Subject: Digital bottle-top burette, 50 mL

Hello,

We supply teaching and quality-control laboratories, and they are asking for a hand-driven digital burette that sits on the reagent bottle. We expect to sell 2,000 a year. This is a premium instrument: chemists must trust it, and price comes second.

It goes on a one-litre laboratory bottle with a GL45 neck (45 x 4 thread, 30 mm mouth, 101 mm across, 225 mm high), which you should include. One filling must deliver 50 mL. The display must show 0.01 mL in digits at least 10 mm high. Users refill in under half a minute, yet must be able to let out a single drop of 0.05 mL. The control should need no more than 15 N at the fingers and stay where it is left. Someone will force it at the end of its travel; allow for 1.5 N m if it is turned.

People titrate into conical flasks up to 105 mm across and 180 mm high, standing on the bench beside the bottle. Once the burette is fitted, they must be able to point the outlet and display in any direction. Air bubbles have to be driven out without wasting reagent, and the outlet must close for storage. No setting of the outlet may let the user pump against a dead end.

The reagents include hydrochloric acid, sodium hydroxide, iodine, silver nitrate, permanganate, bleach and ethanol. Whatever touches them must also bear steam at 121 °C. The rest will see splashes and fumes, at 15 to 40 °C.

The instrument stands in fume cupboards, so it may never be taller than 700 mm on its bottle. With the bottle empty it should weigh no more than 2 kg. It must run an eight-hour shift without a mains lead, and be able to send readings to a computer.

Regards

**Design reasoning**

The brief pulls in two directions. A refill must be quick, and a single drop must be easy. Fifty millilitres must fit under 700 mm, on a bottle that already takes 225. I settle the pump first, because its bore decides the height, the force and the resolution.

**Bore against height**

Every millimetre of stroke costs two of height: one for the cylinder and one for the rod that rises out of the top. A 20 mm bore needs 159 mm of stroke for 50 mL. That is 63 mm more than a 26 mm bore with 96 mm, and would bring the instrument to about 760 mm when full. A 32 mm bore needs only 62 mm, but each drop then becomes a smaller movement. I take 26 x 96: 531 mm² x 96 mm = 51 mL. At full stroke the top stands 636 mm above the bench.

The cylinder is borosilicate glass with a 2 mm wall, honed inside. The piston is PTFE with a thin lip, 0.04 mm larger in radius than the bore, and a dry O-ring behind the lip keeps it pressed out. The piston's body is 0.3 mm clear on each side, because PTFE grows: 12.7 mm x 0.00013 x 100 K = 0.17 mm at steam heat.

**From fingers to drops**

A lead screw with 4 mm pitch would hold its place well, but needs 24 turns to fill. At three seconds a turn that is over a minute. A rack driven straight from the hand's axle moves 42.7 mm a turn, and a drop is then only 0.3 mm at the rim of a 42 mm wheel. I put a reduction between them: a 17-tooth pinion on the axle, a 17-tooth idler, a 35-tooth gear on a lay shaft, and a second 17-tooth pinion on the rack, all at module 0.8. One turn now moves 42.7 x 17/35 = 20.8 mm, or 11 mL. Filling takes 4.6 turns, about 14 s at the same pace, and a drop is 0.6 mm at the rim.

The idler makes the wheels fill when they are rolled away from the user; without it they would fill when rolled towards him. There is a wheel on each side, for either hand.

I take 0.5 bar as the highest working pressure; it pushes on the piston with 0.05 x 531 = 27 N. I allow 50 N with friction, which is 50 x 20.8/2π = 0.17 N m, or 8 N at the rim. Forcing a wheel with 1.5 N m against a stop puts 1,500 / 3.3 = 450 N on the rack. Rack, shafts and pinions are therefore 17-4PH stainless steel; idler and gear are brass. They all run in one frame of glass-filled PBT. Bearings split between two housing halves would let the seam set the gear centres.

**Counting what leaves**

An encoder on the axle would be simple, but the rack and its pinion alone have 0.1 mm of play, worth 0.05 mL at each reversal. I lay a magnetic scale, 108 mm long, in a slot in the rack and read that. One hundredth of a millilitre is 0.019 mm of travel, so the sensor must divide the scale's 1 mm poles more than fifty times.

**An outlet that never blocks**

If the outlet could be shut with the pump still connected, 450 N on the piston would make 450/531 = 0.85 MPa, or 8.5 bar. A relief valve would be one more wetted part that can stick. Instead the spout turns a tapered plug with three settings: 0° delivers, 90° returns the liquid to the bottle, and 180° shuts the spout for storage. A drain at 180° would leave the spout open to the air in the bottle, so it lies on the way there: the plug's port opens to it at 103° and is past it at 167°. The delivery port closes at 37°, but a groove in the plug opens the return at 28° and keeps it open to 180°. A 55 N wave spring holds the PCTFE plug in its 1:5 seat and takes up wear.

Two ball valves direct the flow. The discharge valve passes liquid downward, so its ball hangs below its seat and would fall open without a spring. Steel wire wouldn't last in these acids; I use platinum-iridium, with alumina balls in ground glass capsules. Capsules, plug, ports and the air vent all sit in one PTFE block, 52 mm across. The remaining wetted parts are PTFE, ETFE, FEP or FFKM.

The block swivels in the bottle nut, held by a seal ring that rests on the bottle's rim. The spout carries an FEP tube out to a tip 161 mm from the bottle's axis and 214 mm above the bench.

**Keeping fumes from the head**

A sleeve round the glass carries the head, and a hole low in it lets vapour out before it gets there. A rubber bellows covers the rack where it leaves the top. The housing is ASA, in two halves, with the display panel leaning back 7° towards the user's eyes. Digits are 12.7 mm high. Two NiMH cells of 2,100 mAh sit low in the housing, and a silicone cover closes the charging and data sockets.

**Making 2,000 a year**

Shells, frame, wheels, sleeve, nuts and spout are injection moulded, with even walls and draft; the nuts need unscrewing cores. Some holes that lie across the pull, such as the sleeve's breather and the sockets' openings, are drilled afterwards, which saves slides. PTFE, ETFE and PCTFE parts, apart from the dip tubes and lock pins, are turned from rod, so their ports follow stock drills and their threads have reliefs where they meet a shoulder. Bellows, keys, socket cover and the bottle's foot are moulded in rubber. Gears are hobbed. Bushes, steel pins, clips, steel screws, O-rings, wave spring, cells, display and switches are bought.

Assembly goes upward from the block: valves, plug, spring and gland; nipples, bottle nut and pinned seal ring; then cylinder, piston and rack. The cushion and sleeve follow and the ring nut closes them. The frame is screwed on and the gears are pinned in it. Bellows, rear shell and loaded front shell come next, then wheels, spout and dip tubes. The foot is pushed on the bottle from below. Last, each instrument is calibrated with water.

**Check against the brief**

- 50 mL from one filling: met, 51 mL.
- 0.01 mL shown: to be tested; it rests on how finely the sensor divides the scale.
- Digits of 10 mm: met, 12.7 mm.
- Refill under 30 s, single drops: met on paper, 14 s and 0.6 mm of rim; to be tested with users.
- 15 N at the fingers: 8 N by calculation, before gear friction; to be tested.
- Staying where it is left: to be tested. There is no brake, only the lip's friction and the valve springs.
- 1.5 N m at the stops: to be tested. The steel teeth have ample strength: 450/(4.8 x 0.8 x 0.3) = 390 MPa on the round rack, against at least 725 MPa for aged 17-4PH. The brass teeth, at 220/(7 x 0.8 x 0.3) = 130 MPa, the sleeve's polypropylene roof and screw bosses, and the piston's thread in PTFE, are the parts to prove. Once the clutch is in, only its slipping torque reaches them.
- Flask 105 x 180 mm: met, with 34 mm over its mouth and 46 mm between it and the bottle's foot.
- Outlet and display in any direction: met, the block swivels through 360°.
- Bubbles driven out without waste: to be tested for the pump, at 90°, as a little air can stay in the gap below the piston's lip; a bubble in the spout's own tube can cost up to about 1.7 mL. That liquid must go back to the bottle by the drain and the tube be refilled, which is also to be tested.
- Outlet closed: met. At 180° the plug's port is 13° past the drain, or 1.4 mm round the plug, and is shut towards both pump and bottle. The user must first pause over the drain, at about 135°, to empty the tube.
- No dead end: met at every spout setting. A tip clogged with crystals is not covered, as there is no relief valve. A forced wheel could then burst a joint and spray reagent: the axle needs a slipping clutch, set above 15 N x 0.021 m = 0.32 N m and below what the wetted parts are proved to hold.
- GL45 bottle: met, 45 x 4 thread, 30 mm mouth, 101 mm across and 225 mm high.
- Reagents: met by choice of material, though sodium hydroxide slowly etches glass and must be rinsed out. Silver nitrate, iodine and permanganate also need an amber bottle; the one drawn is clear.
- Steam at 121 °C: the materials bear it, but the piston must first come off its rack; sealing after repeated cycles is to be tested.
- Splashes and fumes: missed so far. The axle leaves the housing through plain openings with about 0.5 mm or more of clearance. Fumes can pass there, so it needs seals, which aren't in the model yet. Hydrochloric vapour above the piston can pit the 17-4PH rack; a coating or another alloy must be chosen.
- 15 to 40 °C: not shown. PTFE changes size abruptly near 19 °C, so the lip's seal and the calibration must be tested at both ends.
- 700 mm: met, 636 mm at full stroke.
- 2 kg: estimated at 1.5 kg with the foot; to be weighed.
- Eight hours: 2,100 mAh / 150 mA = 14 h on my current allowance; to be tested.
- Readings to a computer: a data socket is provided; to be tested.
- Price: not costed.

The instrument is tall for its bottle, and must stand a 10° tilt (IEC 61010-1). With a full pump on an empty bottle, I estimate the centre of mass 270 mm up and 2 mm forward. The flat of the bottle's base is 36.5 mm in radius, so by itself it would tip at about 7° (34.5/270). A rubber foot, 62 mm in radius, brings this to about 13° (60/260); to be tested, as rubber gives. It is moulded 3 mm narrower than the bottle, so that it grips, and a lip reaches under the bottle's rounded edge. It hides the level of the last 120 mL, and a hand must still steady the bottle while the wheels are turned.

The instrument never switches itself off. Doing so after three minutes would save the cells, but anything pumped while it is off wouldn't be counted. The cells last 14 h, but not overnight as well, so it must be charged after each shift.

The gravest fault remains: protection against a forced wheel and a clogged tip is missed. The wetted parts must first be proved under pressure; then the clutch's type, place and slipping torque can be worked out. The model that follows doesn't have it, and I won't release it until it does.

design.py (build123d, millimetres) builds the pieces and their assembly, and ends with product, the parts list, where each made piece names the folder of its shop programs. Part 1 of 3:

FILE: design.py
"""Digital bottle-top burette, 50 mL, on a 1 L laboratory bottle."""
from functools import cache
from math import acos, atan2, cos, hypot, pi, radians, sin, sqrt, tan

from build123d import *


GLASS, PTFE, STEEL, BRASS = "borosilicate glass 3.3", "PTFE", "stainless steel 17-4PH", "brass C360"
DRAFT = 1
FINE_DRAFT = 0.5  # on long cores and bosses
UP = (Align.CENTER, Align.CENTER, Align.MIN)

# Bottle, GL45 neck
BOTTLE_R, BOTTLE_H, BOTTLE_WALL = 50.5, 225, 3
GL45_D, GL45_PITCH, GL45_BORE = 45, 4, 30
NECK_R, NECK_THREAD = 21, (206, 222)
BOTTLE_OUT = [(0, 0), (BOTTLE_R, 0, 14), (BOTTLE_R, 146, 32), (NECK_R - 0.5, 186, 10), (NECK_R - 0.5, 192), (23.5, 196, 2), (23.5, 200.5, 1.5), (NECK_R, 201),
              (NECK_R, NECK_THREAD[0] - 1.5), (GL45_D / 2, NECK_THREAD[0]), (GL45_D / 2, NECK_THREAD[1]), (NECK_R, NECK_THREAD[1] + 1.5), (NECK_R, BOTTLE_H, 0.8), (GL45_BORE / 2, BOTTLE_H)]
BOTTLE_IN = [(0, 4), (BOTTLE_R - BOTTLE_WALL, 4, 11), (BOTTLE_R - BOTTLE_WALL, 145, 29), (GL45_BORE / 2, 187, 14), (GL45_BORE / 2, BOTTLE_H + 1)]
TICKS = [19 + 14.1 * i for i in range(9)]  # every 100 mL
TICK_ANGLE, TICK_W, TICK_DEPTH = -38, 1, 0.45

# Bottle's foot, a rubber ring drawn as stretched on the bottle; its free bore is 98
BASE_R, BASE_LIP_R, BASE_BORE_R, BASE_T, BASE_H = 62, 44.5, BOTTLE_R - 0.1, 6, 22
BASE_SEAT = 42.25  # r - z of the 45 degree cone under the bottle's rounded edge

# Bottle nut, a GL45 cap; z from its ceiling
NUT_R, NUT_DEEP, NUT_TOP, NUT_BAND, NUT_RIBS, NUT_THREAD = 27, 23.6, 5.8, -2.5, 60, (-18, -3)
RIB_DEPTH = 0.7

# Seal ring, which swivels with the block between nut and bottle; z from the bottle's rim
SEAL_R, SEAL_T, SEAL_HUB_R, SEAL_H = 21, 3, 17, 9
SPIGOT_D, SPIGOT_PITCH = 26, 1.5
LOCK_D, LOCK_R, LOCK_L, LOCK_GRIP, LOCK_DEPTH = 2, 15, 11, 0.05, 3  # the ring is tightened to the next pair of holes in the block, and pinned
LOCKS = [(LOCK_R * cos(radians(a)), LOCK_R * sin(radians(a))) for a in range(15, 360, 30)]
SEAL_OUT = [(SEAL_R - 0.3, 0), (SEAL_R, 0.3), (SEAL_R, SEAL_T), (SEAL_HUB_R, SEAL_T), (SEAL_HUB_R, SEAL_H - 0.5), (SEAL_HUB_R - 0.5, SEAL_H)]

# Valve block; z from the spout's axis
SPOUT_Z = 250
BLOCK_R, BLOCK_TOP, BLOCK_PITCH, BLOCK_THREAD = 26, 47, 2, 11
SHOULDER = BOTTLE_H + SEAL_H - SPOUT_Z
BLOCK_BOTTOM = SHOULDER - 8.5
FLOOR = 31  # the cylinder stands on it
RECESS_R, CORD = 15.1, 2
GROOVE_R, GROOVE_Z, GROOVE_W = 16.6, FLOOR + 0.5, 2.65  # for O-ring 29.5 x 2, at the cylinder's foot
REGISTER_R, REGISTER_H, NOTCH_D, NOTCH_R, NOTCH_ANGLES = 18.1, 3.2, 4, 19, (0, 90, 180)  # centre and key the sleeve
RELIEF_W = 2
INTAKE, DISCHARGE, RETURN, VENT = (5.5, 5.5), (0, -7), (-4, 6.5), (8, 0)
DRAIN, DRAIN_D = (4.3, DISCHARGE[1]), 2  # the spout's port passes it between 103 and 167 degrees, and is shut at 90 and 180
PASSAGE_D, THROAT_D, PORT_D, VENT_D, VENT_Z = 3, 2.5, 4, 2, -10
STUD_D, STUD_PITCH, STUD_L, STUD_RELIEF, TAP_DEPTH, CORE_DEPTH = 6, 1, 14, 1.5, 16, 17.5  # M6 of nipples and rack
STUD = [(STUD_D / 2 - 0.7, 0), (STUD_D / 2 - 0.7, STUD_RELIEF), (STUD_D / 2, STUD_RELIEF), (STUD_D / 2, STUD_L - 0.7), (STUD_D / 2 - 0.7, STUD_L)]

# Tubes, each pushed warm over a barb
BARB_L, BARB_CONE, BARB_H = 8, 3, 0.2
NIPPLE_R, NIPPLE_AF, NIPPLE_HEAD, NIPPLE_BORE, NIPPLE_SEAL = 4, 7, 4, 2.2, 0.8  # the nose squeezes O-ring 3 x 1 on the port's floor
DIP_D, DIP_BORE, DIP_TOP = 5, 3.5, SPOUT_Z + BLOCK_BOTTOM - NIPPLE_HEAD
SUCTION_END, RETURN_END = 12, 158

# Check valves: closed glass capsules, each screwed down on an O-ring 4 x 2; z from the seat's outer end
VALVE_R, VALVE_BORE_R, VALVE_L, SEAT_Z, BALL_D, BALL_LIFT = 3.9, 2.4, 11.5, 2, 4, 1.2
SEAT_ANGLE = radians(30)  # from the axis
BALL_Z = SEAT_Z - PASSAGE_D / 2 / tan(SEAT_ANGLE) + BALL_D / 2 / sin(SEAT_ANGLE)
SPRING_D, SPRING_WIRE, SPRING_COILS, SPRING_PRELOAD = 3.5, 0.25, 8, 0.8
RETAINER_R, RETAINER_L, RETAINER_CUP = VALVE_BORE_R + 0.03, 2.5, 0.8
SPRING_Z, SPRING_END = BALL_Z + sqrt((BALL_D / 2) ** 2 - (SPRING_D / 2 - SPRING_WIRE) ** 2), VALVE_L - RETAINER_L + RETAINER_CUP
PLUG_D, PLUG_PITCH, PLUG_L, PLUG_NOSE, PLUG_KEY = 10, 1, 8, 2.2, 3
POCKET_D, POCKET_STEP, VALVE_SEAL = 8, FLOOR - 0.3 - PLUG_L, 0.8 * CORD
VALVE_Z = POCKET_STEP - VALVE_L
POCKET_FLOOR = VALVE_Z - VALVE_SEAL

# Selector: a 1:5 stopcock plug, sprung into its seat; z forward from its small end
ROTOR_Y, CONE_R, CONE_L, CONE_TAPER, END_ROOM = 0.5, 5.5, 15, 1 / 5, 1.5
NECK_SEAL_R, PORT_Z = CONE_R + CONE_L * CONE_TAPER / 2, ROTOR_Y - DISCHARGE[1]
ROTOR_R, COLLAR_Z, COLLAR_T, STEM_R, ROTOR_L = 8.5, 17.8, 2, 5.97, 49.5
STEM_FLAT, FLAT_Z, CLIP_D, CLIP_Z, CLIP_W = 5, 28.3, 9, 35.5, 1.15
BYPASS_W, BYPASS_R, BYPASS_CUT, BYPASS_FROM, BYPASS_TO = 3, 9.75, 10, 163, 260  # it opens before the spout's port shuts, so the pump is never blocked
LEAD_D, LEAD_AT = 4, (-5, -3)  # leads the bypass to the room behind the plug
WAVE_D, WAVE_BORE, WAVE_H = 17.5, 13, 3.7
GLAND_D, GLAND_PITCH, GLAND_BORE, GLAND_RECESS_R, GLAND_NOSE = 22, 1, 12, 9.1, 1.8
GLAND_RECESS, GLAND_FRONT = COLLAR_Z + COLLAR_T + WAVE_H, FLAT_Z - 1
SPANNER_D, SPANNER_DEPTH, SPANNER_R = 2, 2, 8.5
SPOT_R, SPOT_Z, STEM_SEAL_R = 11.5, 23.8, NECK_SEAL_R + 0.87 * CORD  # O-ring 14 x 2 seals the plug's neck in the block
SEAT_IN = [(STEM_SEAL_R + 0.3, COLLAR_Z), (STEM_SEAL_R, COLLAR_Z - 0.5), (STEM_SEAL_R, CONE_L), (NECK_SEAL_R, CONE_L), (CONE_R - END_ROOM * CONE_TAPER / 2, -END_ROOM)]
STOP_R, STOP_W, STOP_Y, STOP_FROM, LUG_ARC, SPOUT_TURN = 14, 3, -18, -56, 42, 180

# Spout; as the block
HOLDER_BACK, FLANGE_FRONT, FLANGE_W, HOLDER_BOTTOM, HOLDER_WALL = ROTOR_Y - FLAT_Z - 0.1, -34.5, 16, -15.5, 2
FLANGE_FLOOR, FLANGE_SIDE, POINTER_FOOT, POINTER_TIP = FLANGE_FRONT + 2.3, 14.5, (6, 20), 35
BOX_W, BOX_TOP, BOX_FRONT, NOSE_W = 12.3, 16, -60, 5.3
BULKHEAD_Y, BULKHEAD_T, BULKHEAD_BOTTOM = -47, 1.8, -10  # the arm's second seat on the rotor
BEND_Y, BEND_Z, BEND_R = -136, -15, 20
NOSE_R, ARM_SLOPE = 25.1, 4.4
NOSE_UNDER = [(-130, 3.5), (-144.5, -2.5), (-151, HOLDER_BOTTOM)]
SLOT_W, SLOT_TOP, SLOT_BOTTOM = 5.8, -139, -11
BRIDGE_R, BRIDGE_T, BRIDGE_FROM, BRIDGE_ARC = 16, 1.6, 122, 36  # carries the tube, under the slot
TUBE_D, TUBE_BORE, TUBE_START = 6, 4, ROTOR_Y - ROTOR_L
TUBE_LEAD, TUBE_RISE, TUBE_RISE_R, TUBE_RUN, TUBE_DROP, TUBE_TAIL = 9, 3.7, 60, 73, 80.7, 9.5
TIP_L, TIP_BORE = 16, 1.5

# Pump: bore 26 x stroke 96 sweeps 51 mL
BORE_R, GLASS_R, STROKE = 13, 15, 96
DRAWN = 30
PISTON_H, PISTON_R, PISTON_HUB_R = 20, BORE_R - 0.3, 8
LIP_R, LIP_Z, LIP_TOP = BORE_R + 0.04, 4.5, 6  # the PTFE lip seals, and a dry O-ring 19 x 2.5 behind it keeps it pressed
ENERGISER_R, ENERGISER_W, ENERGISER_Z = 10.75, 2, 2.5
CUSHION_R, CUSHION_BORE_R, CUSHION_T, CUSHION_GAP, CUSHION_SQUEEZE = 15.1, 9, 6, 40, 1.3  # holds the glass down; air leaves by its gap
GLASS_L = STROKE + PISTON_H - CUSHION_T + CUSHION_SQUEEZE
FLOOR_Z = SPOUT_Z + FLOOR
PISTON_Z = FLOOR_Z + DRAWN

# Sleeve and ring nut; z from the block's top
SLEEVE_Z = SPOUT_Z + BLOCK_TOP
SLEEVE_R, SLEEVE_BORE_R, SLEEVE_FLANGE_R, SLEEVE_FLANGE_T, SLEEVE_H = 18, 15.2, 21.5, 4, 110
ROOF, ROOF_T = FLOOR + STROKE + PISTON_H - BLOCK_TOP, 3  # the piston's upper stop
SLEEVE_SCREWS = [(11 * cos(radians(a)), 11 * sin(radians(a))) for a in (60, 180, 300)]
PILOT_R, PILOT_H = 7.9, 3  # the frame's spigot in the sleeve
BREATHER_D, BREATHER_Z = 3, 11  # lets vapour and leaks out below the head
RING_R, RING_BOTTOM, RING_TOP, RING_TOP_R, RING_RIBS = 30, -13, 7.5, 22.5, 64

# Head; z from the wheels' axle
AXLE_Z = 450.5
WALL, SEAM_Y, BACK_Y, EDGE_R = 2.5, 12, 30, 2.5
HEAD_BOTTOM, WAIST, CREASE, HEAD_CORNER, HEAD_TOP = -139, -90.5, -28.5, 41, 44.5
FOOT_W, BELLY_W, BROW_W = 22, 30.2, 28.6  # half widths at the seam
CREASE_Y, SLOPE = -35, 7
LIP_H = 2
HOOK_X, HOOK_T, HOOK_W, HOOK_Z, HOOK_TIP, HOOK_CATCH, HOOK_BARB = 18.7, 1.1, 5, -131, 3, 5.3, 0.6  # close the seam at the foot
BEZEL_Z, BEZEL_W, BEZEL_SIDE, BEZEL_H, BEZEL_DEPTH, VIEW_W, VIEW_H = 14.5, 48, 22, 28.5, 1.2, 44, 20
PANE_W, PANE_H, PANE_T = 49, 25, 1
KEY_D, KEY_Z, KEY_FRONT, KEY_L = 9, -12.5, -37, 9
KEY_SEAT, KEY_LIP_R, KEY_LIP_Z = -30.7, 6.1, 2.6  # each key's lip seals behind the panel
KEYS = [(i - 1.5) * 12.5 for i in range(4)]
BOSS_D, PILOT_D, CLEAR_D = 6, 2.4, 3.2  # for tapping screws 2.9
SMALL_BOSS_D, SMALL_PILOT_D, SMALL_CLEAR_D = 4.6, 1.8, 2.4  # for tapping screws 2.2
CASE_SCREWS, CASE_JOINT_Y, WELL_D = [(s * x, z) for s in (-1, 1) for x, z in ((20.6, -48.5), (22, 31))], -17, 6.4
JACKS, JACK_HOLE_D, JACK_Y = (-37.5, -25), 10, -22.5  # charging and data sockets
COVER_W, COVER_T, COVER_X, COVER_TILT = 13, 1.2, 28.55, 3.6
PACK_W, PACK_T, PACK_L, PACK_Z, CRADLES = 29.4, 14.7, 51, -133.8, (-124, -94)  # two AA cells side by side in one sleeve
PACK_Y, PAD_T = CREASE_Y + 2 + PACK_T / 2, 3

# Boards, display and switches
BOARD_Y, BOARD_T, BOARD_HALF = -20, 1.6, 24.5
BOARD_EDGE = [(16.5, -72), (16.5, -44), (BOARD_HALF, -44), (BOARD_HALF, 26), (15.5, 26), (15.5, 37)]
DATA_JACK_X, JACK_PEGS, JACK_PEG_D = 17.3, (-2.2, 4.8), 1.5
CELL_PLUG, BOARD_PLUG, SENSOR_PLUG, SENSOR_NETS = (-9, -64.5), (13, 20), (7.2, -6.5), ["+3V3_SW", "GND", "ENC_A", "ENC_B"]
BOARD_SCREWS = [(-10, 33), (10, 33), (-14, -24), (2, -24)]
LCD_W, LCD_H, LCD_T, LCD_BACK, LCD_LEDGE, LCD_PINS, LCD_PITCH, LCD_HOLE_D = 48, 26, 2.8, 7, 2.5, 12, 2.54, 0.9
DIGIT_H, DIGIT_W, DIGIT_STEP, SEGMENT = 12.7, 7, 11, 1.3
SWITCH_W, SWITCH_BODY, SWITCH_H, BUTTON_D, KEY_TRAVEL, SWITCH_LEGS = 6, 3.5, 13, 3.5, 0.25, (6.5, 4.5)
SENSOR_Y, SENSOR_Z, SENSOR_T, SENSOR_X, SENSOR_H = -5.3, -26.5, 1, (-9.3, 10.5), 23
SENSOR_SCREWS = [(-6.5, -8), (-6.5, 8)]
SCALE_W, SCALE_T, SCALE_L, SCALE_Y = 2.5, 1.3, 108, -3.75  # the sensor reads the rack itself, so play in the gears isn't counted

# Drive, greased
MODULE, PRESSURE_ANGLE, BACKLASH, PINION_TEETH, GEAR_TEETH = 0.8, 20, 0.05, 17, 35
TOOTH_W, GEAR_L, PINION_HUB_R, GEAR_HUB_R, GEAR_BORE, PIN_D, PIN_L = 7, 12, 5.5, 6, 6, 2, 10
PIN_Z = (TOOTH_W + GEAR_L) / 2
RACK_D, RACK_L, RACK_GAPS = 8, 219, range(-29, 15)
SHAFT_D, PLAY = 6, 0.05
PITCH_R = MODULE * PINION_TEETH / 2
LAY_Y = RACK_D / 2 - MODULE + PITCH_R
CENTRES = MODULE * (PINION_TEETH + GEAR_TEETH) / 2
MESHES = [radians(3 * 360 / (2 * PINION_TEETH)), radians(7 * 360 / (PINION_TEETH + GEAR_TEETH))]  # here all wheels mesh with a tooth pointing forward
IDLER_Y, IDLER_Z = LAY_Y - CENTRES * cos(MESHES[1]), -2 * PITCH_R * sin(MESHES[0])  # through the idler, turning the wheels away from the user fills
AXLE_Y, LAY_Z = IDLER_Y + 2 * PITCH_R * cos(MESHES[0]), IDLER_Z - CENTRES * sin(MESHES[1])
IDLER_L, IDLER_BORE, IDLER_PIN_L, CHEEK_T, CHEEK_W = 9, 6.03, 16, 3, 11
RACK_Z = PISTON_Z + PISTON_H
RACK_MESH = AXLE_Z + LAY_Z - RACK_Z
SCALE_Z = AXLE_Z + SENSOR_Z - RACK_Z + DRAWN - STROKE / 2  # its middle, along the rack
FRAME_X, FRAME_Y, FRAME_Z, FRAME_WALL = (-22, 14), (-15, 20.5), (SLEEVE_Z + SLEEVE_H - AXLE_Z, 13.5), 3
EAR_W, EAR_TOP, EAR_SCREWS = 27, 26, [(-9, 21), (9, 21)]
BUSH_L, BUSH_FLANGE_T, BUSH_GRIP = 6, 1, 0.08
GEAR_X, PINION_X = FRAME_X[0] + BUSH_L - BUSH_FLANGE_T + 0.2, FRAME_X[1] - BUSH_L + BUSH_FLANGE_T - 0.2 - GEAR_L
LAY_ENDS = (FRAME_X[0] - BUSH_FLANGE_T, FRAME_X[1] + BUSH_FLANGE_T)
AXLE_HALF, AXLE_FLAT, AXLE_FLAT_L = 43, 2.4, 12.5
AXLE_CLIP_D, AXLE_CLIP_W = 5, 0.75
AXLE_CLIPS = (FRAME_X[0] - BUSH_FLANGE_T - 0.1 - AXLE_CLIP_W, FRAME_X[1] + BUSH_FLANGE_T + 0.1)

# Handwheels; z from the inner face
WHEEL_R, WHEEL_X, WHEEL_L = 21, 31, 18
WHEEL_BOSS_R, HUB_R, HUB_L, WHEEL_SCREW_D, WHEEL_SCREW_Z = 9, 6, WHEEL_L - WALL, 3, 5
FLUTES, FLUTE_R, FLUTE_DEPTH, FLUTE_START = 10, 5, 0.9, 3

# Bellows; z from the crown of the head
FOLDS, FOLD_PITCH, FOLD_FIRST, CREST_R, ROOT_R, SKIN = 9, 7.2, 6.5, 24.4, 14, 0.8
CREST_ROUND, ROOT_ROUND, CREST_HOLLOW = 1.3, 0.8, 0.8
BEAD_R, COLLAR_R, COLLAR_BORE_R = 13.4, 11, 9.5
CAP_R, CAP_T, CAP_NECK_R, CAP_NECK, CAP_H, CAP_RIM_R, CAP_HUB_R = 11.8, 3.5, 8, 3, 20, 10, 6
BELLOWS_Z = AXLE_Z + HEAD_TOP
BELLOWS_H = RACK_Z + RACK_L + CAP_H - CAP_T - BELLOWS_Z


def section(points):
    """A half section through z from (r, z) points; a third number rounds that corner."""
    with BuildSketch() as sketch:
        Polygon(*[p[:2] for p in points], align=None)
        for r, z, radius in [p for p in points if len(p) == 3]:
            fillet(sketch.vertices().sort_by_distance((r, z, 0))[0], radius)
    return Plane.XZ * sketch.face()


def rod(points):
    """The half section of a solid piece with this outside."""
    return section([(0, points[0][1]), *points, (0, points[-1][1])])


def drilled(d, depth, point=True):
    """The half section of a hole that goes down from z = 0."""
    return section([(0, 0), (d / 2, 0), (d / 2, -depth), (0, -depth - point * 0.3 * d)])


def hole(at, way, d, depth, point=True):
    return Plane(at, z_dir=-Vector(way)) * Solid.revolve(drilled(d, depth, point), 360, Axis.Z)


def post(at, way, d, length, draft=FINE_DRAFT):
    """A boss or hole that widens from its tip at the given place."""
    return Solid.make_cone(d / 2, d / 2 + length * tan(radians(draft)), length, Plane(at, z_dir=way))


def cored(at, way, d, depth):
    """A moulded hole that narrows from its mouth at the given place."""
    return Solid.make_cone(d / 2, d / 2 - depth * tan(radians(FINE_DRAFT)), depth, Plane(at, z_dir=way))


def at_y(y):
    """The plane at this y, with x to the right and z up; it faces the front."""
    return Plane.XZ.offset(-y)


def tapped(at, way, d, core, depth, core_depth, point=False):
    return [hole(at, way, d, depth, False), hole(at, way, core, core_depth, point)]


def barb(bore, shoulder=0, way=-1):
    """The spigot for a tube of this bore, from its point to its shoulder."""
    points = [(-0.1, BARB_L), (BARB_H, BARB_L - BARB_CONE), (0.05, BARB_L - BARB_CONE), (0.05, 0)]
    return [(bore / 2 + r, shoulder + way * z) for r, z in points]


def ribs(radius, count):
    """The outline of a ribbed grip."""
    turns = [(radius - depth, 2 * pi * (i + part) / count) for i in range(count) for part, depth in ((-0.2, 0), (0.2, 0), (0.5, RIB_DEPTH))]
    return [(r * cos(a), r * sin(a)) for r, a in turns]


def make_bottle():
    with BuildPart() as bottle:
        revolve(section([*BOTTLE_OUT, (0, BOTTLE_H)]), Axis.Z)
        revolve(section([*BOTTLE_IN, (0, BOTTLE_H + 1)]), Axis.Z, mode=Mode.SUBTRACT)
        with Locations(*[(BOTTLE_R, 0, z) for z in TICKS]):
            Box(2 * TICK_DEPTH, BOTTLE_R, TICK_W, mode=Mode.SUBTRACT)
    return bottle.part


def make_bottle_foot():
    with BuildPart() as foot:
        revolve(section([(BASE_LIP_R, 0), (BASE_R, 0), (BASE_R, BASE_T, 2), (BASE_BORE_R + 4.6, 14), (BASE_BORE_R + 4.1, BASE_H, 1), (BASE_BORE_R, BASE_H),
                         (BASE_BORE_R, BASE_BORE_R - BASE_SEAT), (BASE_LIP_R, BASE_LIP_R - BASE_SEAT)]), Axis.Z)
    return foot.part


def make_bottle_nut():
    bore, hub = GL45_D / 2, SEAL_HUB_R + 0.2
    with BuildPart() as nut:
        for z, radius in ((NUT_BAND, NUT_R), (-NUT_DEEP, NUT_R - 0.35)):
            with BuildSketch(Plane.XY.offset(z)):
                Polygon(*ribs(radius, NUT_RIBS), align=None)
        loft()
        revolve(rod([(NUT_R, NUT_BAND), (NUT_R - 0.15, NUT_TOP, 0.6), (NUT_R - 2.6, NUT_TOP), (NUT_R - 2.8, 3), (hub + 2.7, 3), (hub + 2.5, NUT_TOP)]), Axis.Z)
        revolve(rod([(bore + 0.9, -NUT_DEEP), (bore + 0.4, 1 - NUT_DEEP), (bore + 0.25, NUT_THREAD[0] - 0.5), (bore, NUT_THREAD[0]), (bore, NUT_THREAD[1]), (bore - 0.8, 0), (hub + 0.1, 0), (hub, NUT_TOP)]),
                Axis.Z, mode=Mode.SUBTRACT)
    return nut.part


def make_seal_ring():
    with BuildPart() as ring:
        revolve(rod(SEAL_OUT), Axis.Z)
        Hole(SPIGOT_D / 2)
        with Locations(*LOCKS[::6]):  # take the pin spanner, then the lock pins
            Hole((LOCK_D - LOCK_GRIP) / 2)
    return ring.part


def make_ring_lock_pin():
    with BuildPart() as pin:
        Cylinder(LOCK_D / 2, LOCK_L, align=UP)
    return pin.part


def stop_track(start, arc, width):
    """A curved slot about the spout's axis; angles run from straight up toward +x."""
    with BuildSketch() as track:
        with BuildLine(mode=Mode.PRIVATE):
            path = CenterArc((0, 0), STOP_R, 90 - start - arc, arc)
        SlotArc(path, width)
    return track.face()


def lug(width):
    """One key of the sleeve, or its notch in the block."""
    with BuildSketch() as key:
        SlotCenterPoint((NOTCH_R - 0.25, 0), (NOTCH_R, 0), width)
    return key.face()


RECESS_IN = [(REGISTER_R, BLOCK_TOP), (REGISTER_R, BLOCK_TOP - REGISTER_H), (RECESS_R + 0.6, BLOCK_TOP - REGISTER_H), (RECESS_R, BLOCK_TOP - REGISTER_H - 1.2), (RECESS_R, FLOOR)]


def make_valve_block():
    spigot, relief, down, up = SPIGOT_D / 2, SPIGOT_D / 2 - 1.1, (0, 0, -1), (0, 0, 1)
    groove = [(RECESS_R, GROOVE_Z + GROOVE_W), (GROOVE_R, GROOVE_Z + GROOVE_W), (GROOVE_R, GROOVE_Z), (RECESS_R, GROOVE_Z)]
    with BuildPart() as block:
        revolve(rod([(spigot - 1, BLOCK_BOTTOM), (spigot, BLOCK_BOTTOM + 1), (spigot, SHOULDER - RELIEF_W), (relief, SHOULDER - RELIEF_W), (relief, SHOULDER),
                     (BLOCK_R - 0.5, SHOULDER), (BLOCK_R, SHOULDER + 0.5), (BLOCK_R, BLOCK_TOP - 1.5), (BLOCK_R - 1.5, BLOCK_TOP)]), Axis.Z)
        revolve(rod([*RECESS_IN[:-1], *groove, RECESS_IN[-1]]), Axis.Z, mode=Mode.SUBTRACT)
        with BuildSketch(Plane.XY.offset(BLOCK_TOP)):
            for angle in NOTCH_ANGLES:
                add(lug(NOTCH_D), rotation=angle)
        extrude(amount=-REGISTER_H, mode=Mode.SUBTRACT)
        seat = rod([(SPOT_R, BLOCK_R + 1), (SPOT_R, SPOT_Z), (GLAND_D / 2, SPOT_Z), (GLAND_D / 2, COLLAR_Z + 1.5), ((GLAND_D - GLAND_PITCH) / 2, COLLAR_Z + 1.5), ((GLAND_D - GLAND_PITCH) / 2, COLLAR_Z), *SEAT_IN])
        holes = [at_y(ROTOR_Y) * Solid.revolve(seat, 360, Axis.Z)]
        for place, d, end in ((INTAKE, THROAT_D, 2), (DISCHARGE, PORT_D, 2)):  # valve pockets
            top = (*place, FLOOR)
            holes += [*tapped(top, down, PLUG_D, PLUG_D - PLUG_PITCH, FLOOR - POCKET_STEP - 1.5, FLOOR - POCKET_STEP), hole(top, down, POCKET_D, FLOOR - POCKET_FLOOR, False), hole(top, down, d, FLOOR - end)]
        for place, end in ((INTAKE, 3), (RETURN, 1)):  # ports for the nipples
            bottom = (*place, BLOCK_BOTTOM)
            holes += [*tapped(bottom, up, STUD_D, STUD_D - STUD_PITCH, TAP_DEPTH, CORE_DEPTH), hole(bottom, up, THROAT_D, end - BLOCK_BOTTOM)]
        holes += [hole((RETURN[0], ROTOR_Y, 0), (0, 1, 0), THROAT_D, RETURN[1] - ROTOR_Y), hole((*DRAIN, BLOCK_BOTTOM), up, DRAIN_D, -BLOCK_BOTTOM - 3)]  # return, and the spout's drain
        holes += [hole((*VENT, BLOCK_BOTTOM), up, VENT_D, VENT_Z + 1 - BLOCK_BOTTOM), hole((BLOCK_R, 0, VENT_Z), (-1, 0, 0), VENT_D, BLOCK_R - VENT[0])]
        holes += [hole((*place, SHOULDER), up, LOCK_D + 0.1, LOCK_DEPTH) for place in LOCKS]
        for cut in holes:
            add(cut, mode=Mode.SUBTRACT)
        extrude(at_y(STOP_Y) * stop_track(STOP_FROM, SPOUT_TURN + LUG_ARC, STOP_W), BLOCK_R, dir=(0, -1, 0), mode=Mode.SUBTRACT)
    return block.part


VALVE_IN = [(PASSAGE_D / 2, 0), (PASSAGE_D / 2, SEAT_Z), (VALVE_BORE_R, SEAT_Z + (VALVE_BORE_R - PASSAGE_D / 2) / tan(SEAT_ANGLE)), (VALVE_BORE_R, VALVE_L)]


def make_valve_body():
    with BuildPart() as body:
        revolve(section([*VALVE_IN, (VALVE_R, VALVE_L), (VALVE_R, 0)]), Axis.Z)
    return body.part


def make_tube(d, bore, length):
    with BuildPart() as tube:
        Cylinder(d / 2, length, align=UP)
        Hole(bore / 2)
    return tube.part


def make_valve_spring():
    return make_tube(SPRING_D, SPRING_D - 2 * SPRING_WIRE, SPRING_END - SPRING_Z)


RETAINER_OUT = [(RETAINER_R - 0.2, 0), (RETAINER_R, 0.4), (RETAINER_R, RETAINER_L)]


def make_spring_retainer():
    with BuildPart() as retainer:
        revolve(rod(RETAINER_OUT), Axis.Z)
        Hole(THROAT_D / 2)
        Hole(SPRING_D / 2 + 0.05, RETAINER_CUP)
    return retainer.part


PLUG_OUT = [(PLUG_D / 2 - 0.6, 0), (PLUG_D / 2 - 0.6, PLUG_NOSE - 0.6), (PLUG_D / 2, PLUG_NOSE), (PLUG_D / 2, PLUG_L)]


def make_valve_screw():  # its nose stops on the pocket's step; the liquid passes through its key socket
    with BuildPart() as screw:
        revolve(rod(PLUG_OUT), Axis.Z)
        with BuildSketch():
            RegularPolygon(PLUG_KEY / 2, 6, major_radius=False)
        extrude(amount=PLUG_L, mode=Mode.SUBTRACT)
    return screw.part


NIPPLE_TOP = NIPPLE_HEAD + CORE_DEPTH - NIPPLE_SEAL
NIPPLE_OUT = [*barb(DIP_BORE), (NIPPLE_R, 0), (NIPPLE_R, NIPPLE_HEAD), *[(r, NIPPLE_HEAD + z) for r, z in STUD], (STUD[-1][0], NIPPLE_TOP)]


def make_nipple():
    with BuildPart() as nipple:
        revolve(rod(NIPPLE_OUT), Axis.Z)
        with BuildSketch():
            RegularPolygon(NIPPLE_AF / 2, 6, major_radius=False)
        extrude(amount=NIPPLE_TOP, both=True, mode=Mode.INTERSECT)
        Hole(NIPPLE_BORE / 2)
    return nipple.part


CONE_OUT = [(CONE_R - 0.3, 0), (CONE_R + 0.15 * CONE_TAPER, 0.3), (NECK_SEAL_R, CONE_L), (NECK_SEAL_R, COLLAR_Z), (ROTOR_R, COLLAR_Z)]


def make_selector_rotor():
    with BuildPart() as rotor:
        revolve(rod([*CONE_OUT, (ROTOR_R, COLLAR_Z + COLLAR_T), (STEM_R, COLLAR_Z + COLLAR_T), (STEM_R, CLIP_Z), (CLIP_D / 2, CLIP_Z), (CLIP_D / 2, CLIP_Z + CLIP_W), (STEM_R, CLIP_Z + CLIP_W),
                     (STEM_R, ROTOR_L - 0.8), (STEM_R - 0.8, ROTOR_L), *reversed(barb(TUBE_BORE, ROTOR_L, 1))]), Axis.Z)
        add(hole((0, 0, ROTOR_L + BARB_L), (0, 0, -1), THROAT_D, ROTOR_L + BARB_L - PORT_Z, False), mode=Mode.SUBTRACT)  # to the spout
        add(hole((0, ROTOR_R, PORT_Z), (0, -1, 0), PORT_D, ROTOR_R), mode=Mode.SUBTRACT)
        with BuildSketch(Plane.XY.offset(PORT_Z)):
            with BuildLine(mode=Mode.PRIVATE):
                bypass = CenterArc((0, 0), BYPASS_R, BYPASS_FROM, BYPASS_TO - BYPASS_FROM)
            SlotArc(bypass, BYPASS_CUT)
        extrude(amount=BYPASS_W / 2, both=True, mode=Mode.SUBTRACT)
        with Locations(LEAD_AT):
            Cylinder(LEAD_D / 2, PORT_Z, align=UP, mode=Mode.SUBTRACT)
        with Locations((0, -STEM_FLAT - STEM_R, FLAT_Z)):
            Box(2 * STEM_R, 2 * STEM_R, ROTOR_L, align=UP, mode=Mode.SUBTRACT)
    return rotor.part


GLAND_OUT = [(GLAND_D / 2 - 0.6, COLLAR_Z), (GLAND_D / 2 - 0.6, COLLAR_Z + GLAND_NOSE), (GLAND_D / 2, COLLAR_Z + GLAND_NOSE + 0.6), (GLAND_D / 2, GLAND_FRONT)]
GLAND_IN = [(GLAND_RECESS_R, COLLAR_Z), (GLAND_RECESS_R, GLAND_RECESS), (GLAND_BORE / 2, GLAND_RECESS), (GLAND_BORE / 2, GLAND_FRONT)]


def make_selector_gland():  # backs the spring and is the stem's outer bearing; the spring slips on it before its thread can turn
    with BuildPart() as gland:
        revolve(section([*GLAND_OUT, *reversed(GLAND_IN)]), Axis.Z)
        add([hole((s * SPANNER_R, 0, GLAND_FRONT), (0, 0, -1), SPANNER_D, SPANNER_DEPTH) for s in (-1, 1)], mode=Mode.SUBTRACT)
    return gland.part


def holder_arm(inset):
    """The spout's arm, or the room in it: its plan, with draft, cut to its side view."""
    root, radius = FLANGE_FRONT + 1 - 1.1 * inset / HOLDER_WALL, NOSE_R - inset
    half = [(BOX_W - inset, root), (BOX_W - inset, BOX_FRONT), (NOSE_W - inset, BEND_Y), (NOSE_W - inset, BEND_Y - 2 * NOSE_R)]
    with BuildPart() as arm:
        with BuildSketch(Plane.XY.offset(HOLDER_BOTTOM)) as plan:
            Polygon(*[(-x, y) for x, y in half], *reversed(half), align=None)
            fillet(plan.vertices().filter_by_position(Axis.Y, BEND_Y - 1, BOX_FRONT + 1), 100)
        extrude(amount=2 * BOX_TOP + 2, taper=FINE_DRAFT)
        with BuildSketch(Plane.YZ) as side:
            with BuildLine():
                bend = CenterArc((BEND_Y, BEND_Z), radius, 90 + ARM_SLOPE, 80 - ARM_SLOPE)
                end = PolarLine(bend @ 1, 8, direction=bend % 1)
                slope = PolarLine(bend @ 0, BOX_TOP - inset - (bend @ 0).Y, ARM_SLOPE, length_mode=LengthMode.VERTICAL)
                Polyline(end @ 1, (0, (end @ 1).Y), (0, BOX_TOP - inset), slope @ 1)
            make_face()
            fillet(side.vertices().sort_by_distance(slope @ 1)[0], 40)
        extrude(amount=2 * BOX_W, both=True, mode=Mode.INTERSECT)
        if not inset:
            roof = [f for f in arm.faces() if f.normal_at().Z > 0.1]
            fillet([e for f in roof for e in f.edges() if abs(e.center().X) > 1], HOLDER_WALL)
    return arm.part


def under_holder():
    """What lies below the arm's open edge."""
    with BuildPart() as under:
        with BuildSketch(Plane.YZ):
            with BuildLine():
                ThreePointArc(*NOSE_UNDER)
                Polyline(NOSE_UNDER[2], (NOSE_UNDER[2][0], HOLDER_BOTTOM - 1), (BOX_FRONT, HOLDER_BOTTOM - 1), (BOX_FRONT, HOLDER_BOTTOM), NOSE_UNDER[0])
            make_face()
        extrude(amount=4 * BOX_W, both=True)
    return under.part


def flange_outline(inset=0):
    """The spout's flange with its pointer, seen from the front."""
    lean = (FLANGE_SIDE - HOLDER_BOTTOM) * tan(radians(DRAFT))
    half = [(FLANGE_W, HOLDER_BOTTOM), (FLANGE_W - lean, FLANGE_SIDE), POINTER_FOOT]
    with BuildSketch() as flange:
        Polygon(*half, (0, POINTER_TIP), *[(-x, z) for x, z in reversed(half)], align=None)
        for z, radius in ((FLANGE_SIDE, 6), (POINTER_FOOT[1], 3), (POINTER_TIP, 2.6)):
            fillet([v for v in flange.vertices() if abs(v.Y - z) < 0.01], radius)
        if inset:
            offset(amount=-inset)
    return flange.face()


def stem_seat():
    """The flatted hole through flange and bulkhead."""
    with BuildPart() as seat:
        with BuildSketch(at_y(HOLDER_BACK)):
            Circle(STEM_R + 0.08)
            split(bisect_by=Plane.XZ.offset(STEM_FLAT + 0.08), keep=Keep.BOTTOM)
        extrude(amount=HOLDER_BACK - BULKHEAD_Y + BULKHEAD_T)
    return seat.part


def bridge_line():
    with BuildLine(mode=Mode.PRIVATE):
        return CenterArc((BEND_Y, BEND_Z), BRIDGE_R, BRIDGE_FROM, BRIDGE_ARC)


def make_spout_holder():
    with BuildPart() as holder:
        with BuildSketch(at_y(HOLDER_BACK)):
            add(flange_outline())
        extrude(amount=HOLDER_BACK - FLANGE_FRONT)
        split(bisect_by=Plane((0, FLANGE_FRONT, HOLDER_BOTTOM), z_dir=(0, 1, -tan(radians(FINE_DRAFT)))))
        add(holder_arm(0))
        add(holder_arm(HOLDER_WALL), mode=Mode.SUBTRACT)
        add(under_holder(), mode=Mode.SUBTRACT)
        with BuildSketch(Plane.XY.offset(BULKHEAD_BOTTOM)), Locations((0, BULKHEAD_Y)):
            Rectangle(2 * (BOX_W - HOLDER_WALL), BULKHEAD_T)
        extrude(amount=BOX_TOP - 1.5 - BULKHEAD_BOTTOM, taper=-FINE_DRAFT)
        with BuildSketch(at_y(SLOT_TOP)):  # the tube shows through the nose
            with BuildLine():
                foot = RadiusArc((SLOT_W / 2, SLOT_BOTTOM + 2.3), (-SLOT_W / 2, SLOT_BOTTOM + 2.3), SLOT_W / 2 + 0.05)
                Polyline(foot @ 1, (-SLOT_W / 2 - 0.25, BOX_TOP), (SLOT_W / 2 + 0.25, BOX_TOP), foot @ 0)
            make_face()
        extrude(amount=NOSE_R, mode=Mode.SUBTRACT)
        with BuildSketch(Plane.YZ):
            SlotArc(bridge_line(), BRIDGE_T)
        extrude(amount=NOSE_W - 1, both=True)
        with BuildSketch(at_y(HOLDER_BACK)):  # the flange is cored from behind, round the hub and the stop lug
            add(flange_outline(HOLDER_WALL))
            Circle(STEM_R + 2.5, mode=Mode.SUBTRACT)
        extrude(amount=HOLDER_BACK - FLANGE_FLOOR, taper=DRAFT, mode=Mode.SUBTRACT)
        extrude(at_y(FLANGE_FLOOR) * stop_track(STOP_FROM - 1.2, LUG_ARC + 2.4, STOP_W - 0.4), STOP_Y - 1 - FLANGE_FLOOR, dir=(0, 1, 0), taper=FINE_DRAFT)
        add(stem_seat(), mode=Mode.SUBTRACT)
    return holder.part


@cache
def tube_path():
    with BuildLine() as path:
        lead = Line((TUBE_START, 0), (TUBE_START - TUBE_LEAD, 0))
        rise = JernArc(lead @ 1, lead % 1, TUBE_RISE_R, -TUBE_RISE)
        run = PolarLine(rise @ 1, TUBE_RUN, direction=rise % 1)
        drop = JernArc(run @ 1, run % 1, BEND_R, TUBE_DROP)
        PolarLine(drop @ 1, TUBE_TAIL, direction=drop % 1)
    return Plane.YZ * path.wire()


def make_discharge_tube():
    with BuildPart() as tube:
        with BuildSketch(at_y(TUBE_START)):
            Circle(TUBE_D / 2)
            Circle(TUBE_BORE / 2, mode=Mode.SUBTRACT)
        sweep(path=tube_path())
    return tube.part


def make_tip():
    with BuildPart() as tip:
        revolve(rod([*barb(TUBE_BORE), (TUBE_D / 2, 0), (TUBE_D / 2, 1), (1.9, 6), (1.75, TIP_L)]), Axis.Z)
        add(post((0, 0, TIP_L), (0, 0, -1), TIP_BORE, TIP_L + BARB_L, DRAFT), mode=Mode.SUBTRACT)
    return tip.part


def make_suction_tube():
    return make_tube(DIP_D, DIP_BORE, DIP_TOP - SUCTION_END)


def make_return_tube():
    return make_tube(DIP_D, DIP_BORE, DIP_TOP - RETURN_END)


GLASS_IN = [(BORE_R, 0), (BORE_R, GLASS_L - 2), (BORE_R + 0.4, GLASS_L)]  # the bevels lead lip and O-ring in
GLASS_OUT = [(GLASS_R - 0.4, 0), (GLASS_R, 1.2), (GLASS_R, GLASS_L)]


def make_cylinder():
    with BuildPart() as glass:
        revolve(section([*GLASS_IN, *reversed(GLASS_OUT)]), Axis.Z)
    return glass.part


def make_cushion():
    with BuildPart() as cushion:
        with BuildSketch(Plane.XZ.rotated((0, 0, 90 + CUSHION_GAP / 2))), Locations((CUSHION_BORE_R, 0)):
            Rectangle(CUSHION_R - CUSHION_BORE_R, CUSHION_T, align=Align.MIN)
        revolve(axis=Axis.Z, revolution_arc=360 - CUSHION_GAP)
    return cushion.part


PISTON_OUT = [(PISTON_R - 0.3, 0), (PISTON_R, 0.3), (PISTON_R, LIP_Z - 1.5), (LIP_R, LIP_Z - 0.3), (LIP_R, LIP_Z + 0.3), (PISTON_R, LIP_TOP), (PISTON_HUB_R, LIP_TOP), (PISTON_HUB_R, PISTON_H)]


def make_piston():
    with BuildPart() as piston:
        revolve(rod(PISTON_OUT), Axis.Z)
        with BuildSketch(Plane.XY.offset(ENERGISER_Z)):
            Circle(ENERGISER_R + ENERGISER_W / 2)
            Circle(ENERGISER_R - ENERGISER_W / 2, mode=Mode.SUBTRACT)
        extrude(amount=LIP_TOP, mode=Mode.SUBTRACT)
        add(tapped((0, 0, PISTON_H), (0, 0, -1), STUD_D, STUD_D - STUD_PITCH, TAP_DEPTH, CORE_DEPTH), mode=Mode.SUBTRACT)
    return piston.part


def make_rack():
    stud = [*reversed(STUD), ((RACK_D - PLAY) / 2, 0)]
    line, flank = RACK_D / 2 - MODULE, tan(radians(PRESSURE_ANGLE))
    half = [(line + h, (pi * MODULE + 2 * BACKLASH) / 4 + h * flank) for h in (-1.25 * MODULE, 1.1 * MODULE)]
    with BuildPart() as rack:
        revolve(rod([*[(r, -z) for r, z in stud], *[(r, RACK_L + z) for r, z in reversed(stud)]]), Axis.Z)
        with BuildSketch(Plane.YZ):
            with Locations(*[(0, RACK_MESH + i * pi * MODULE) for i in RACK_GAPS]):
                Polygon(*[(y, -z) for y, z in half], *reversed(half), align=None)
        extrude(amount=RACK_D, both=True, mode=Mode.SUBTRACT)
        with BuildSketch(at_y(SCALE_Y + SCALE_T)), Locations((0, SCALE_Z)):
            SlotCenterToCenter(SCALE_L, SCALE_W, rotation=90)
        extrude(amount=RACK_D, mode=Mode.SUBTRACT)
    return rack.part


def make_sleeve(breather=True):
    lean, spigot, deck = tan(radians(FINE_DRAFT)), REGISTER_H - 0.2, ROOF + ROOF_T
    with BuildPart() as sleeve:
        revolve(section([(SLEEVE_BORE_R + (ROOF + spigot) * lean, -spigot), (REGISTER_R - 0.15, -spigot), (REGISTER_R - 0.1, 0), (SLEEVE_FLANGE_R, 0), (SLEEVE_FLANGE_R - 0.1, SLEEVE_FLANGE_T),
                         (SLEEVE_R, SLEEVE_FLANGE_T, 0.3), (SLEEVE_R - SLEEVE_H * lean, SLEEVE_H), (SLEEVE_BORE_R, SLEEVE_H), (SLEEVE_BORE_R - 0.2, deck),
                         (PILOT_R + 1.6, deck), (PILOT_R + 1.5, SLEEVE_H), (PILOT_R + 0.1, SLEEVE_H), (PILOT_R, deck), (RACK_D / 2 + 1, deck), (RACK_D / 2 + 1.1, ROOF), (SLEEVE_BORE_R, ROOF)]), Axis.Z)
        with BuildSketch():
            for angle in NOTCH_ANGLES:
                add(lug(NOTCH_D - 0.2), rotation=angle)
        extrude(amount=-spigot, taper=DRAFT)
        with BuildSketch(Plane.XY.offset(SLEEVE_H)):
            with Locations(*SLEEVE_SCREWS):
                Circle(BOSS_D / 2 - 0.15)
            with PolarLocations(14.5, 3, 60):
                Rectangle(3, 1.6)
        extrude(amount=deck - SLEEVE_H, taper=-FINE_DRAFT)
        add([cored((x, y, SLEEVE_H), (0, 0, -1), PILOT_D, SLEEVE_H - deck + 0.5) for x, y in SLEEVE_SCREWS], mode=Mode.SUBTRACT)
        if breather:
            add(hole((0, SLEEVE_R, BREATHER_Z), (0, -1, 0), BREATHER_D, 4), mode=Mode.SUBTRACT)
    return sleeve.part


def make_ring_nut():
    with BuildPart() as nut:
        for z, radius in ((RING_BOTTOM, RING_R + 0.1), (RING_TOP, RING_R - 0.3)):
            with BuildSketch(Plane.XY.offset(z)):
                Polygon(*ribs(radius, RING_RIBS), align=None)
        loft()
        revolve(rod([(RING_R + 1, RING_BOTTOM), (RING_R + 1, -1), (RING_TOP_R, RING_TOP, 1.5), (SLEEVE_R, RING_TOP)]), Axis.Z, mode=Mode.INTERSECT)
        revolve(rod([(BLOCK_R + 0.6, RING_BOTTOM), (BLOCK_R + 0.3, 1.7 - BLOCK_THREAD), (BLOCK_R, 2 - BLOCK_THREAD), (BLOCK_R, -0.5), (SLEEVE_FLANGE_R + 0.3, SLEEVE_FLANGE_T), (SLEEVE_R + 0.4, SLEEVE_FLANGE_T), (SLEEVE_R + 0.3, RING_TOP)]),
                Axis.Z, mode=Mode.SUBTRACT)
    return nut.part


def frame_room():
    (x0, x1), (y0, y1), (z0, z1) = FRAME_X, FRAME_Y, FRAME_Z
    with BuildPart() as room:
        with BuildSketch(at_y(y1)):
            with Locations(((x0 + x1) / 2, (z0 + z1) / 2)):
                RectangleRounded(x1 - x0 - 2 * FRAME_WALL + 0.3, z1 - z0 - 2 * FRAME_WALL + 0.3, 1.5)
        extrude(amount=y1 - y0 - WALL, taper=FINE_DRAFT)
    return room.part


def make_drive_frame(reaming_stock=0):
    (x0, x1), (y0, y1), (z0, z1) = FRAME_X, FRAME_Y, FRAME_Z
    bosses = [(x, SENSOR_Y - SENSOR_T, SENSOR_Z + z) for x, z in SENSOR_SCREWS]
    with BuildPart() as frame:
        with Locations((x0, y0, z0)):
            Box(x1 - x0, y1 - y0, z1 - z0, align=Align.MIN)
        for z, more in ((z1, 0.1), (EAR_TOP, -0.07)):  # the ear that the rear shell is screwed to
            with BuildSketch(Plane.XY.offset(z)), Locations((0, y1)):
                Rectangle(EAR_W + 4 * more, WALL + more, align=(Align.CENTER, Align.MAX))
        loft()
        add(frame_room(), mode=Mode.SUBTRACT)
        add([post((0, 0, z0 - PILOT_H), (0, 0, 1), 2 * PILOT_R - 0.05, PILOT_H), *[post(at, (0, -1, 0), SMALL_BOSS_D, at[1] - y0 - 1) for at in bosses]])
        with BuildSketch(at_y(IDLER_Y + 5)):  # the idler's cheeks
            with Locations(*[(x, IDLER_Z) for x in (GEAR_X - 0.3 - CHEEK_T / 2, GEAR_X + IDLER_L + 0.3 + CHEEK_T / 2)]):
                Rectangle(CHEEK_T - 0.2, CHEEK_W)
        extrude(amount=IDLER_Y + 4 - y0, taper=-FINE_DRAFT)
        with BuildSketch(Plane.YZ.offset(x1)), Locations((SENSOR_Y + 1.5, SENSOR_Z - SENSOR_PLUG[1])):  # for the sensor's plug
            RectangleRounded(7, 10, 1.5)
        extrude(amount=-FRAME_WALL - 0.3, taper=DRAFT, mode=Mode.SUBTRACT)
        holes = [hole((x0, y, z), (1, 0, 0), SHAFT_D + 2 - reaming_stock, x1 - x0, False) for y, z in ((AXLE_Y, 0), (LAY_Y, LAY_Z))]
        holes += [hole((x0, IDLER_Y, IDLER_Z), (1, 0, 0), SHAFT_D - 0.03, -x0, False)] * (not reaming_stock)
        holes += [hole((0, 0, z0 - PILOT_H), (0, 0, 1), RACK_D + 2 - reaming_stock, z1 - z0 + PILOT_H, False)]
        holes += [hole((x, y, z), (0, 0, way), d, 4, False) for x, y in SLEEVE_SCREWS for z, way, d in ((z0, 1, CLEAR_D), (z1, -1, 6.5))]  # screws below, the driver above
        holes += [cored(at, (0, -1, 0), SMALL_PILOT_D + 0.15, 6.2) for at in bosses]
        holes += [hole((x, y1, z), (0, -1, 0), CLEAR_D, WALL + 1, False) for x, z in EAR_SCREWS]
        add(holes, mode=Mode.SUBTRACT)
    return frame.part


def toothed(teeth):
    """The outline of a spur wheel."""
    pitch = MODULE * teeth / 2
    base, root, tip = pitch * cos(radians(PRESSURE_ANGLE)), pitch - 1.25 * MODULE, pitch + MODULE

    def flank(r, side, middle):
        angle, working = acos(min(base / r, 1)), radians(PRESSURE_ANGLE)
        a = middle + side * ((pi * MODULE / 2 - BACKLASH) / (2 * pitch) + tan(working) - working - tan(angle) + angle)
        return r * cos(a), r * sin(a)

    step = 2 * pi / teeth
    with BuildSketch() as outline:
        with BuildLine():
            for a in [i * step for i in range(teeth)]:
                for side in (-1, 1):
                    ThreePointArc(*[flank(r, side, a) for r in (root, pitch, tip)])
                Line(flank(tip, -1, a), flank(tip, 1, a))
                Line(flank(root, 1, a), flank(root, -1, a + step))
        make_face()
    return outline.face()


def spur_gear(teeth, hub_r):
    with BuildPart() as gear:
        extrude(toothed(teeth), TOOTH_W, dir=(0, 0, 1))
        Cylinder(hub_r, GEAR_L, align=UP)
        Hole(GEAR_BORE / 2)
        with Locations(Plane.YZ * Pos(0, PIN_Z)):
            Hole(PIN_D / 2)
    return gear.part


def make_pinion():
    return spur_gear(PINION_TEETH, PINION_HUB_R)


def make_gear():
    return spur_gear(GEAR_TEETH, GEAR_HUB_R)


def make_idler():
    with BuildPart() as idler:
        extrude(toothed(PINION_TEETH), IDLER_L, dir=(0, 0, 1))
        Hole(IDLER_BORE / 2)
    return idler.part


SHAFT_R = (SHAFT_D - PLAY) / 2
LAY_OUT = [(SHAFT_R - 0.4, LAY_ENDS[0]), (SHAFT_R, LAY_ENDS[0] + 0.4), (SHAFT_R, LAY_ENDS[1] - 0.4), (SHAFT_R - 0.4, LAY_ENDS[1])]


def make_lay_shaft():  # z is the head's x, for both shafts and their gears
    with BuildPart() as shaft:
        revolve(rod(LAY_OUT), Axis.Z)
        with Locations(*[Plane.YZ * Pos(0, z + PIN_Z) for z in (GEAR_X, PINION_X)]):
            Hole(PIN_D / 2)
    return shaft.part


def make_axle():
    grooves = [p for x in AXLE_CLIPS for p in ((SHAFT_R, x), (AXLE_CLIP_D / 2, x), (AXLE_CLIP_D / 2, x + AXLE_CLIP_W), (SHAFT_R, x + AXLE_CLIP_W))]
    with BuildPart() as axle:
        revolve(rod([(SHAFT_R - 0.4, -AXLE_HALF), (SHAFT_R, 0.4 - AXLE_HALF), *grooves, (SHAFT_R, AXLE_HALF - 0.4), (SHAFT_R - 0.4, AXLE_HALF)]), Axis.Z)
        with Locations(Plane.YZ * Pos(0, GEAR_X + PIN_Z)):
            Hole(PIN_D / 2)
        with Locations(*[(-AXLE_FLAT - SHAFT_R, 0, s * AXLE_HALF) for s in (-1, 1)]):
            Box(2 * SHAFT_R, SHAFT_D, 2 * AXLE_FLAT_L, mode=Mode.SUBTRACT)
    return axle.part


def make_wheel_hub():  # knurled and moulded in; it is tapped through the wheel afterwards, here by itself
    with BuildPart() as hub:
        Cylinder(HUB_R, HUB_L, align=UP)
        Hole(SHAFT_D / 2)
        add(hole((-HUB_R, 0, WHEEL_SCREW_Z), (1, 0, 0), WHEEL_SCREW_D, HUB_R, False), mode=Mode.SUBTRACT)
    return hub.part

def make_handwheel(screw_hole=True):
    lean = WHEEL_L * tan(radians(DRAFT))
    with BuildPart() as wheel:
        revolve(section([(0, HUB_L), (HUB_R, HUB_L), (HUB_R, 0), (WHEEL_BOSS_R - lean, 0), (WHEEL_BOSS_R, HUB_L, 0.8), (WHEEL_R - 3 - lean, HUB_L, 1), (WHEEL_R - 3, 0),
                         (WHEEL_R, 0), (WHEEL_R - lean, WHEEL_L, 1), (0, WHEEL_L)]), Axis.Z)
        with PolarLocations(WHEEL_R - FLUTE_DEPTH + FLUTE_R, FLUTES, 180 / FLUTES):
            add(post((0, 0, FLUTE_START), (0, 0, 1), 2 * FLUTE_R, WHEEL_L, DRAFT), mode=Mode.SUBTRACT)
        if screw_hole:
            add(hole((-WHEEL_R, 0, WHEEL_SCREW_Z), (1, 0, 0), WHEEL_SCREW_D + 0.4, WHEEL_R, False), mode=Mode.SUBTRACT)
    return wheel.part


def bellows_section():
    crest, root = CREST_R - CREST_ROUND, ROOT_R + ROOT_ROUND
    lean = acos((CREST_ROUND + ROOT_ROUND) / hypot(crest - root, FOLD_PITCH / 2)) - atan2(crest - root, FOLD_PITCH / 2)  # of the flanks

    def folds(inset, tip):
        """One face of the folds, from below; gives its two ends."""
        ends = []
        for i in range(2 * FOLDS - 1):
            r, round_ = (root, -ROOT_ROUND - inset) if i % 2 else (crest - (tip + inset - CREST_ROUND) / sin(lean), tip)
            z = FOLD_FIRST + i * FOLD_PITCH / 2
            low, high = [(r + round_ * sin(lean), z + s * abs(round_) * cos(lean)) for s in (-1, 1)]
            ThreePointArc(low, (r + round_, z), high)
            if ends:
                Line(ends[-1], low)
            ends += [low, high]
        return ends[0], ends[-1]

    top, under = BELLOWS_H, -WALL - 0.6
    with BuildSketch() as wall:
        with BuildLine():
            (out0, out1), (in0, in1) = folds(0, CREST_ROUND), folds(SKIN, CREST_HOLLOW)
            Polyline(in0, (COLLAR_BORE_R, 4), (COLLAR_BORE_R, under - 1.5), (BEAD_R - 0.5, under - 1.5), (BEAD_R - 0.5, under), (COLLAR_R, under), (COLLAR_R, -0.2), (BEAD_R - 0.8, -0.2), (BEAD_R, 0.8), (BEAD_R, 3.2), out0)
            Polyline(out1, (BEAD_R, top - 3.5), (BEAD_R, top - 1.2), (BEAD_R - 1.2, top), (CAP_NECK_R - 0.2, top), (CAP_NECK_R - 0.2, top - CAP_NECK), (BEAD_R - 2, top - CAP_NECK), (BEAD_R - 1, top - 4.2), in1)
        make_face()
    return Plane.XZ * wall.face()


def make_bellows():
    with BuildPart() as bellows:
        revolve(bellows_section(), Axis.Z)
    return bellows.part


CAP_GROOVE = CAP_H - CAP_T - CAP_NECK
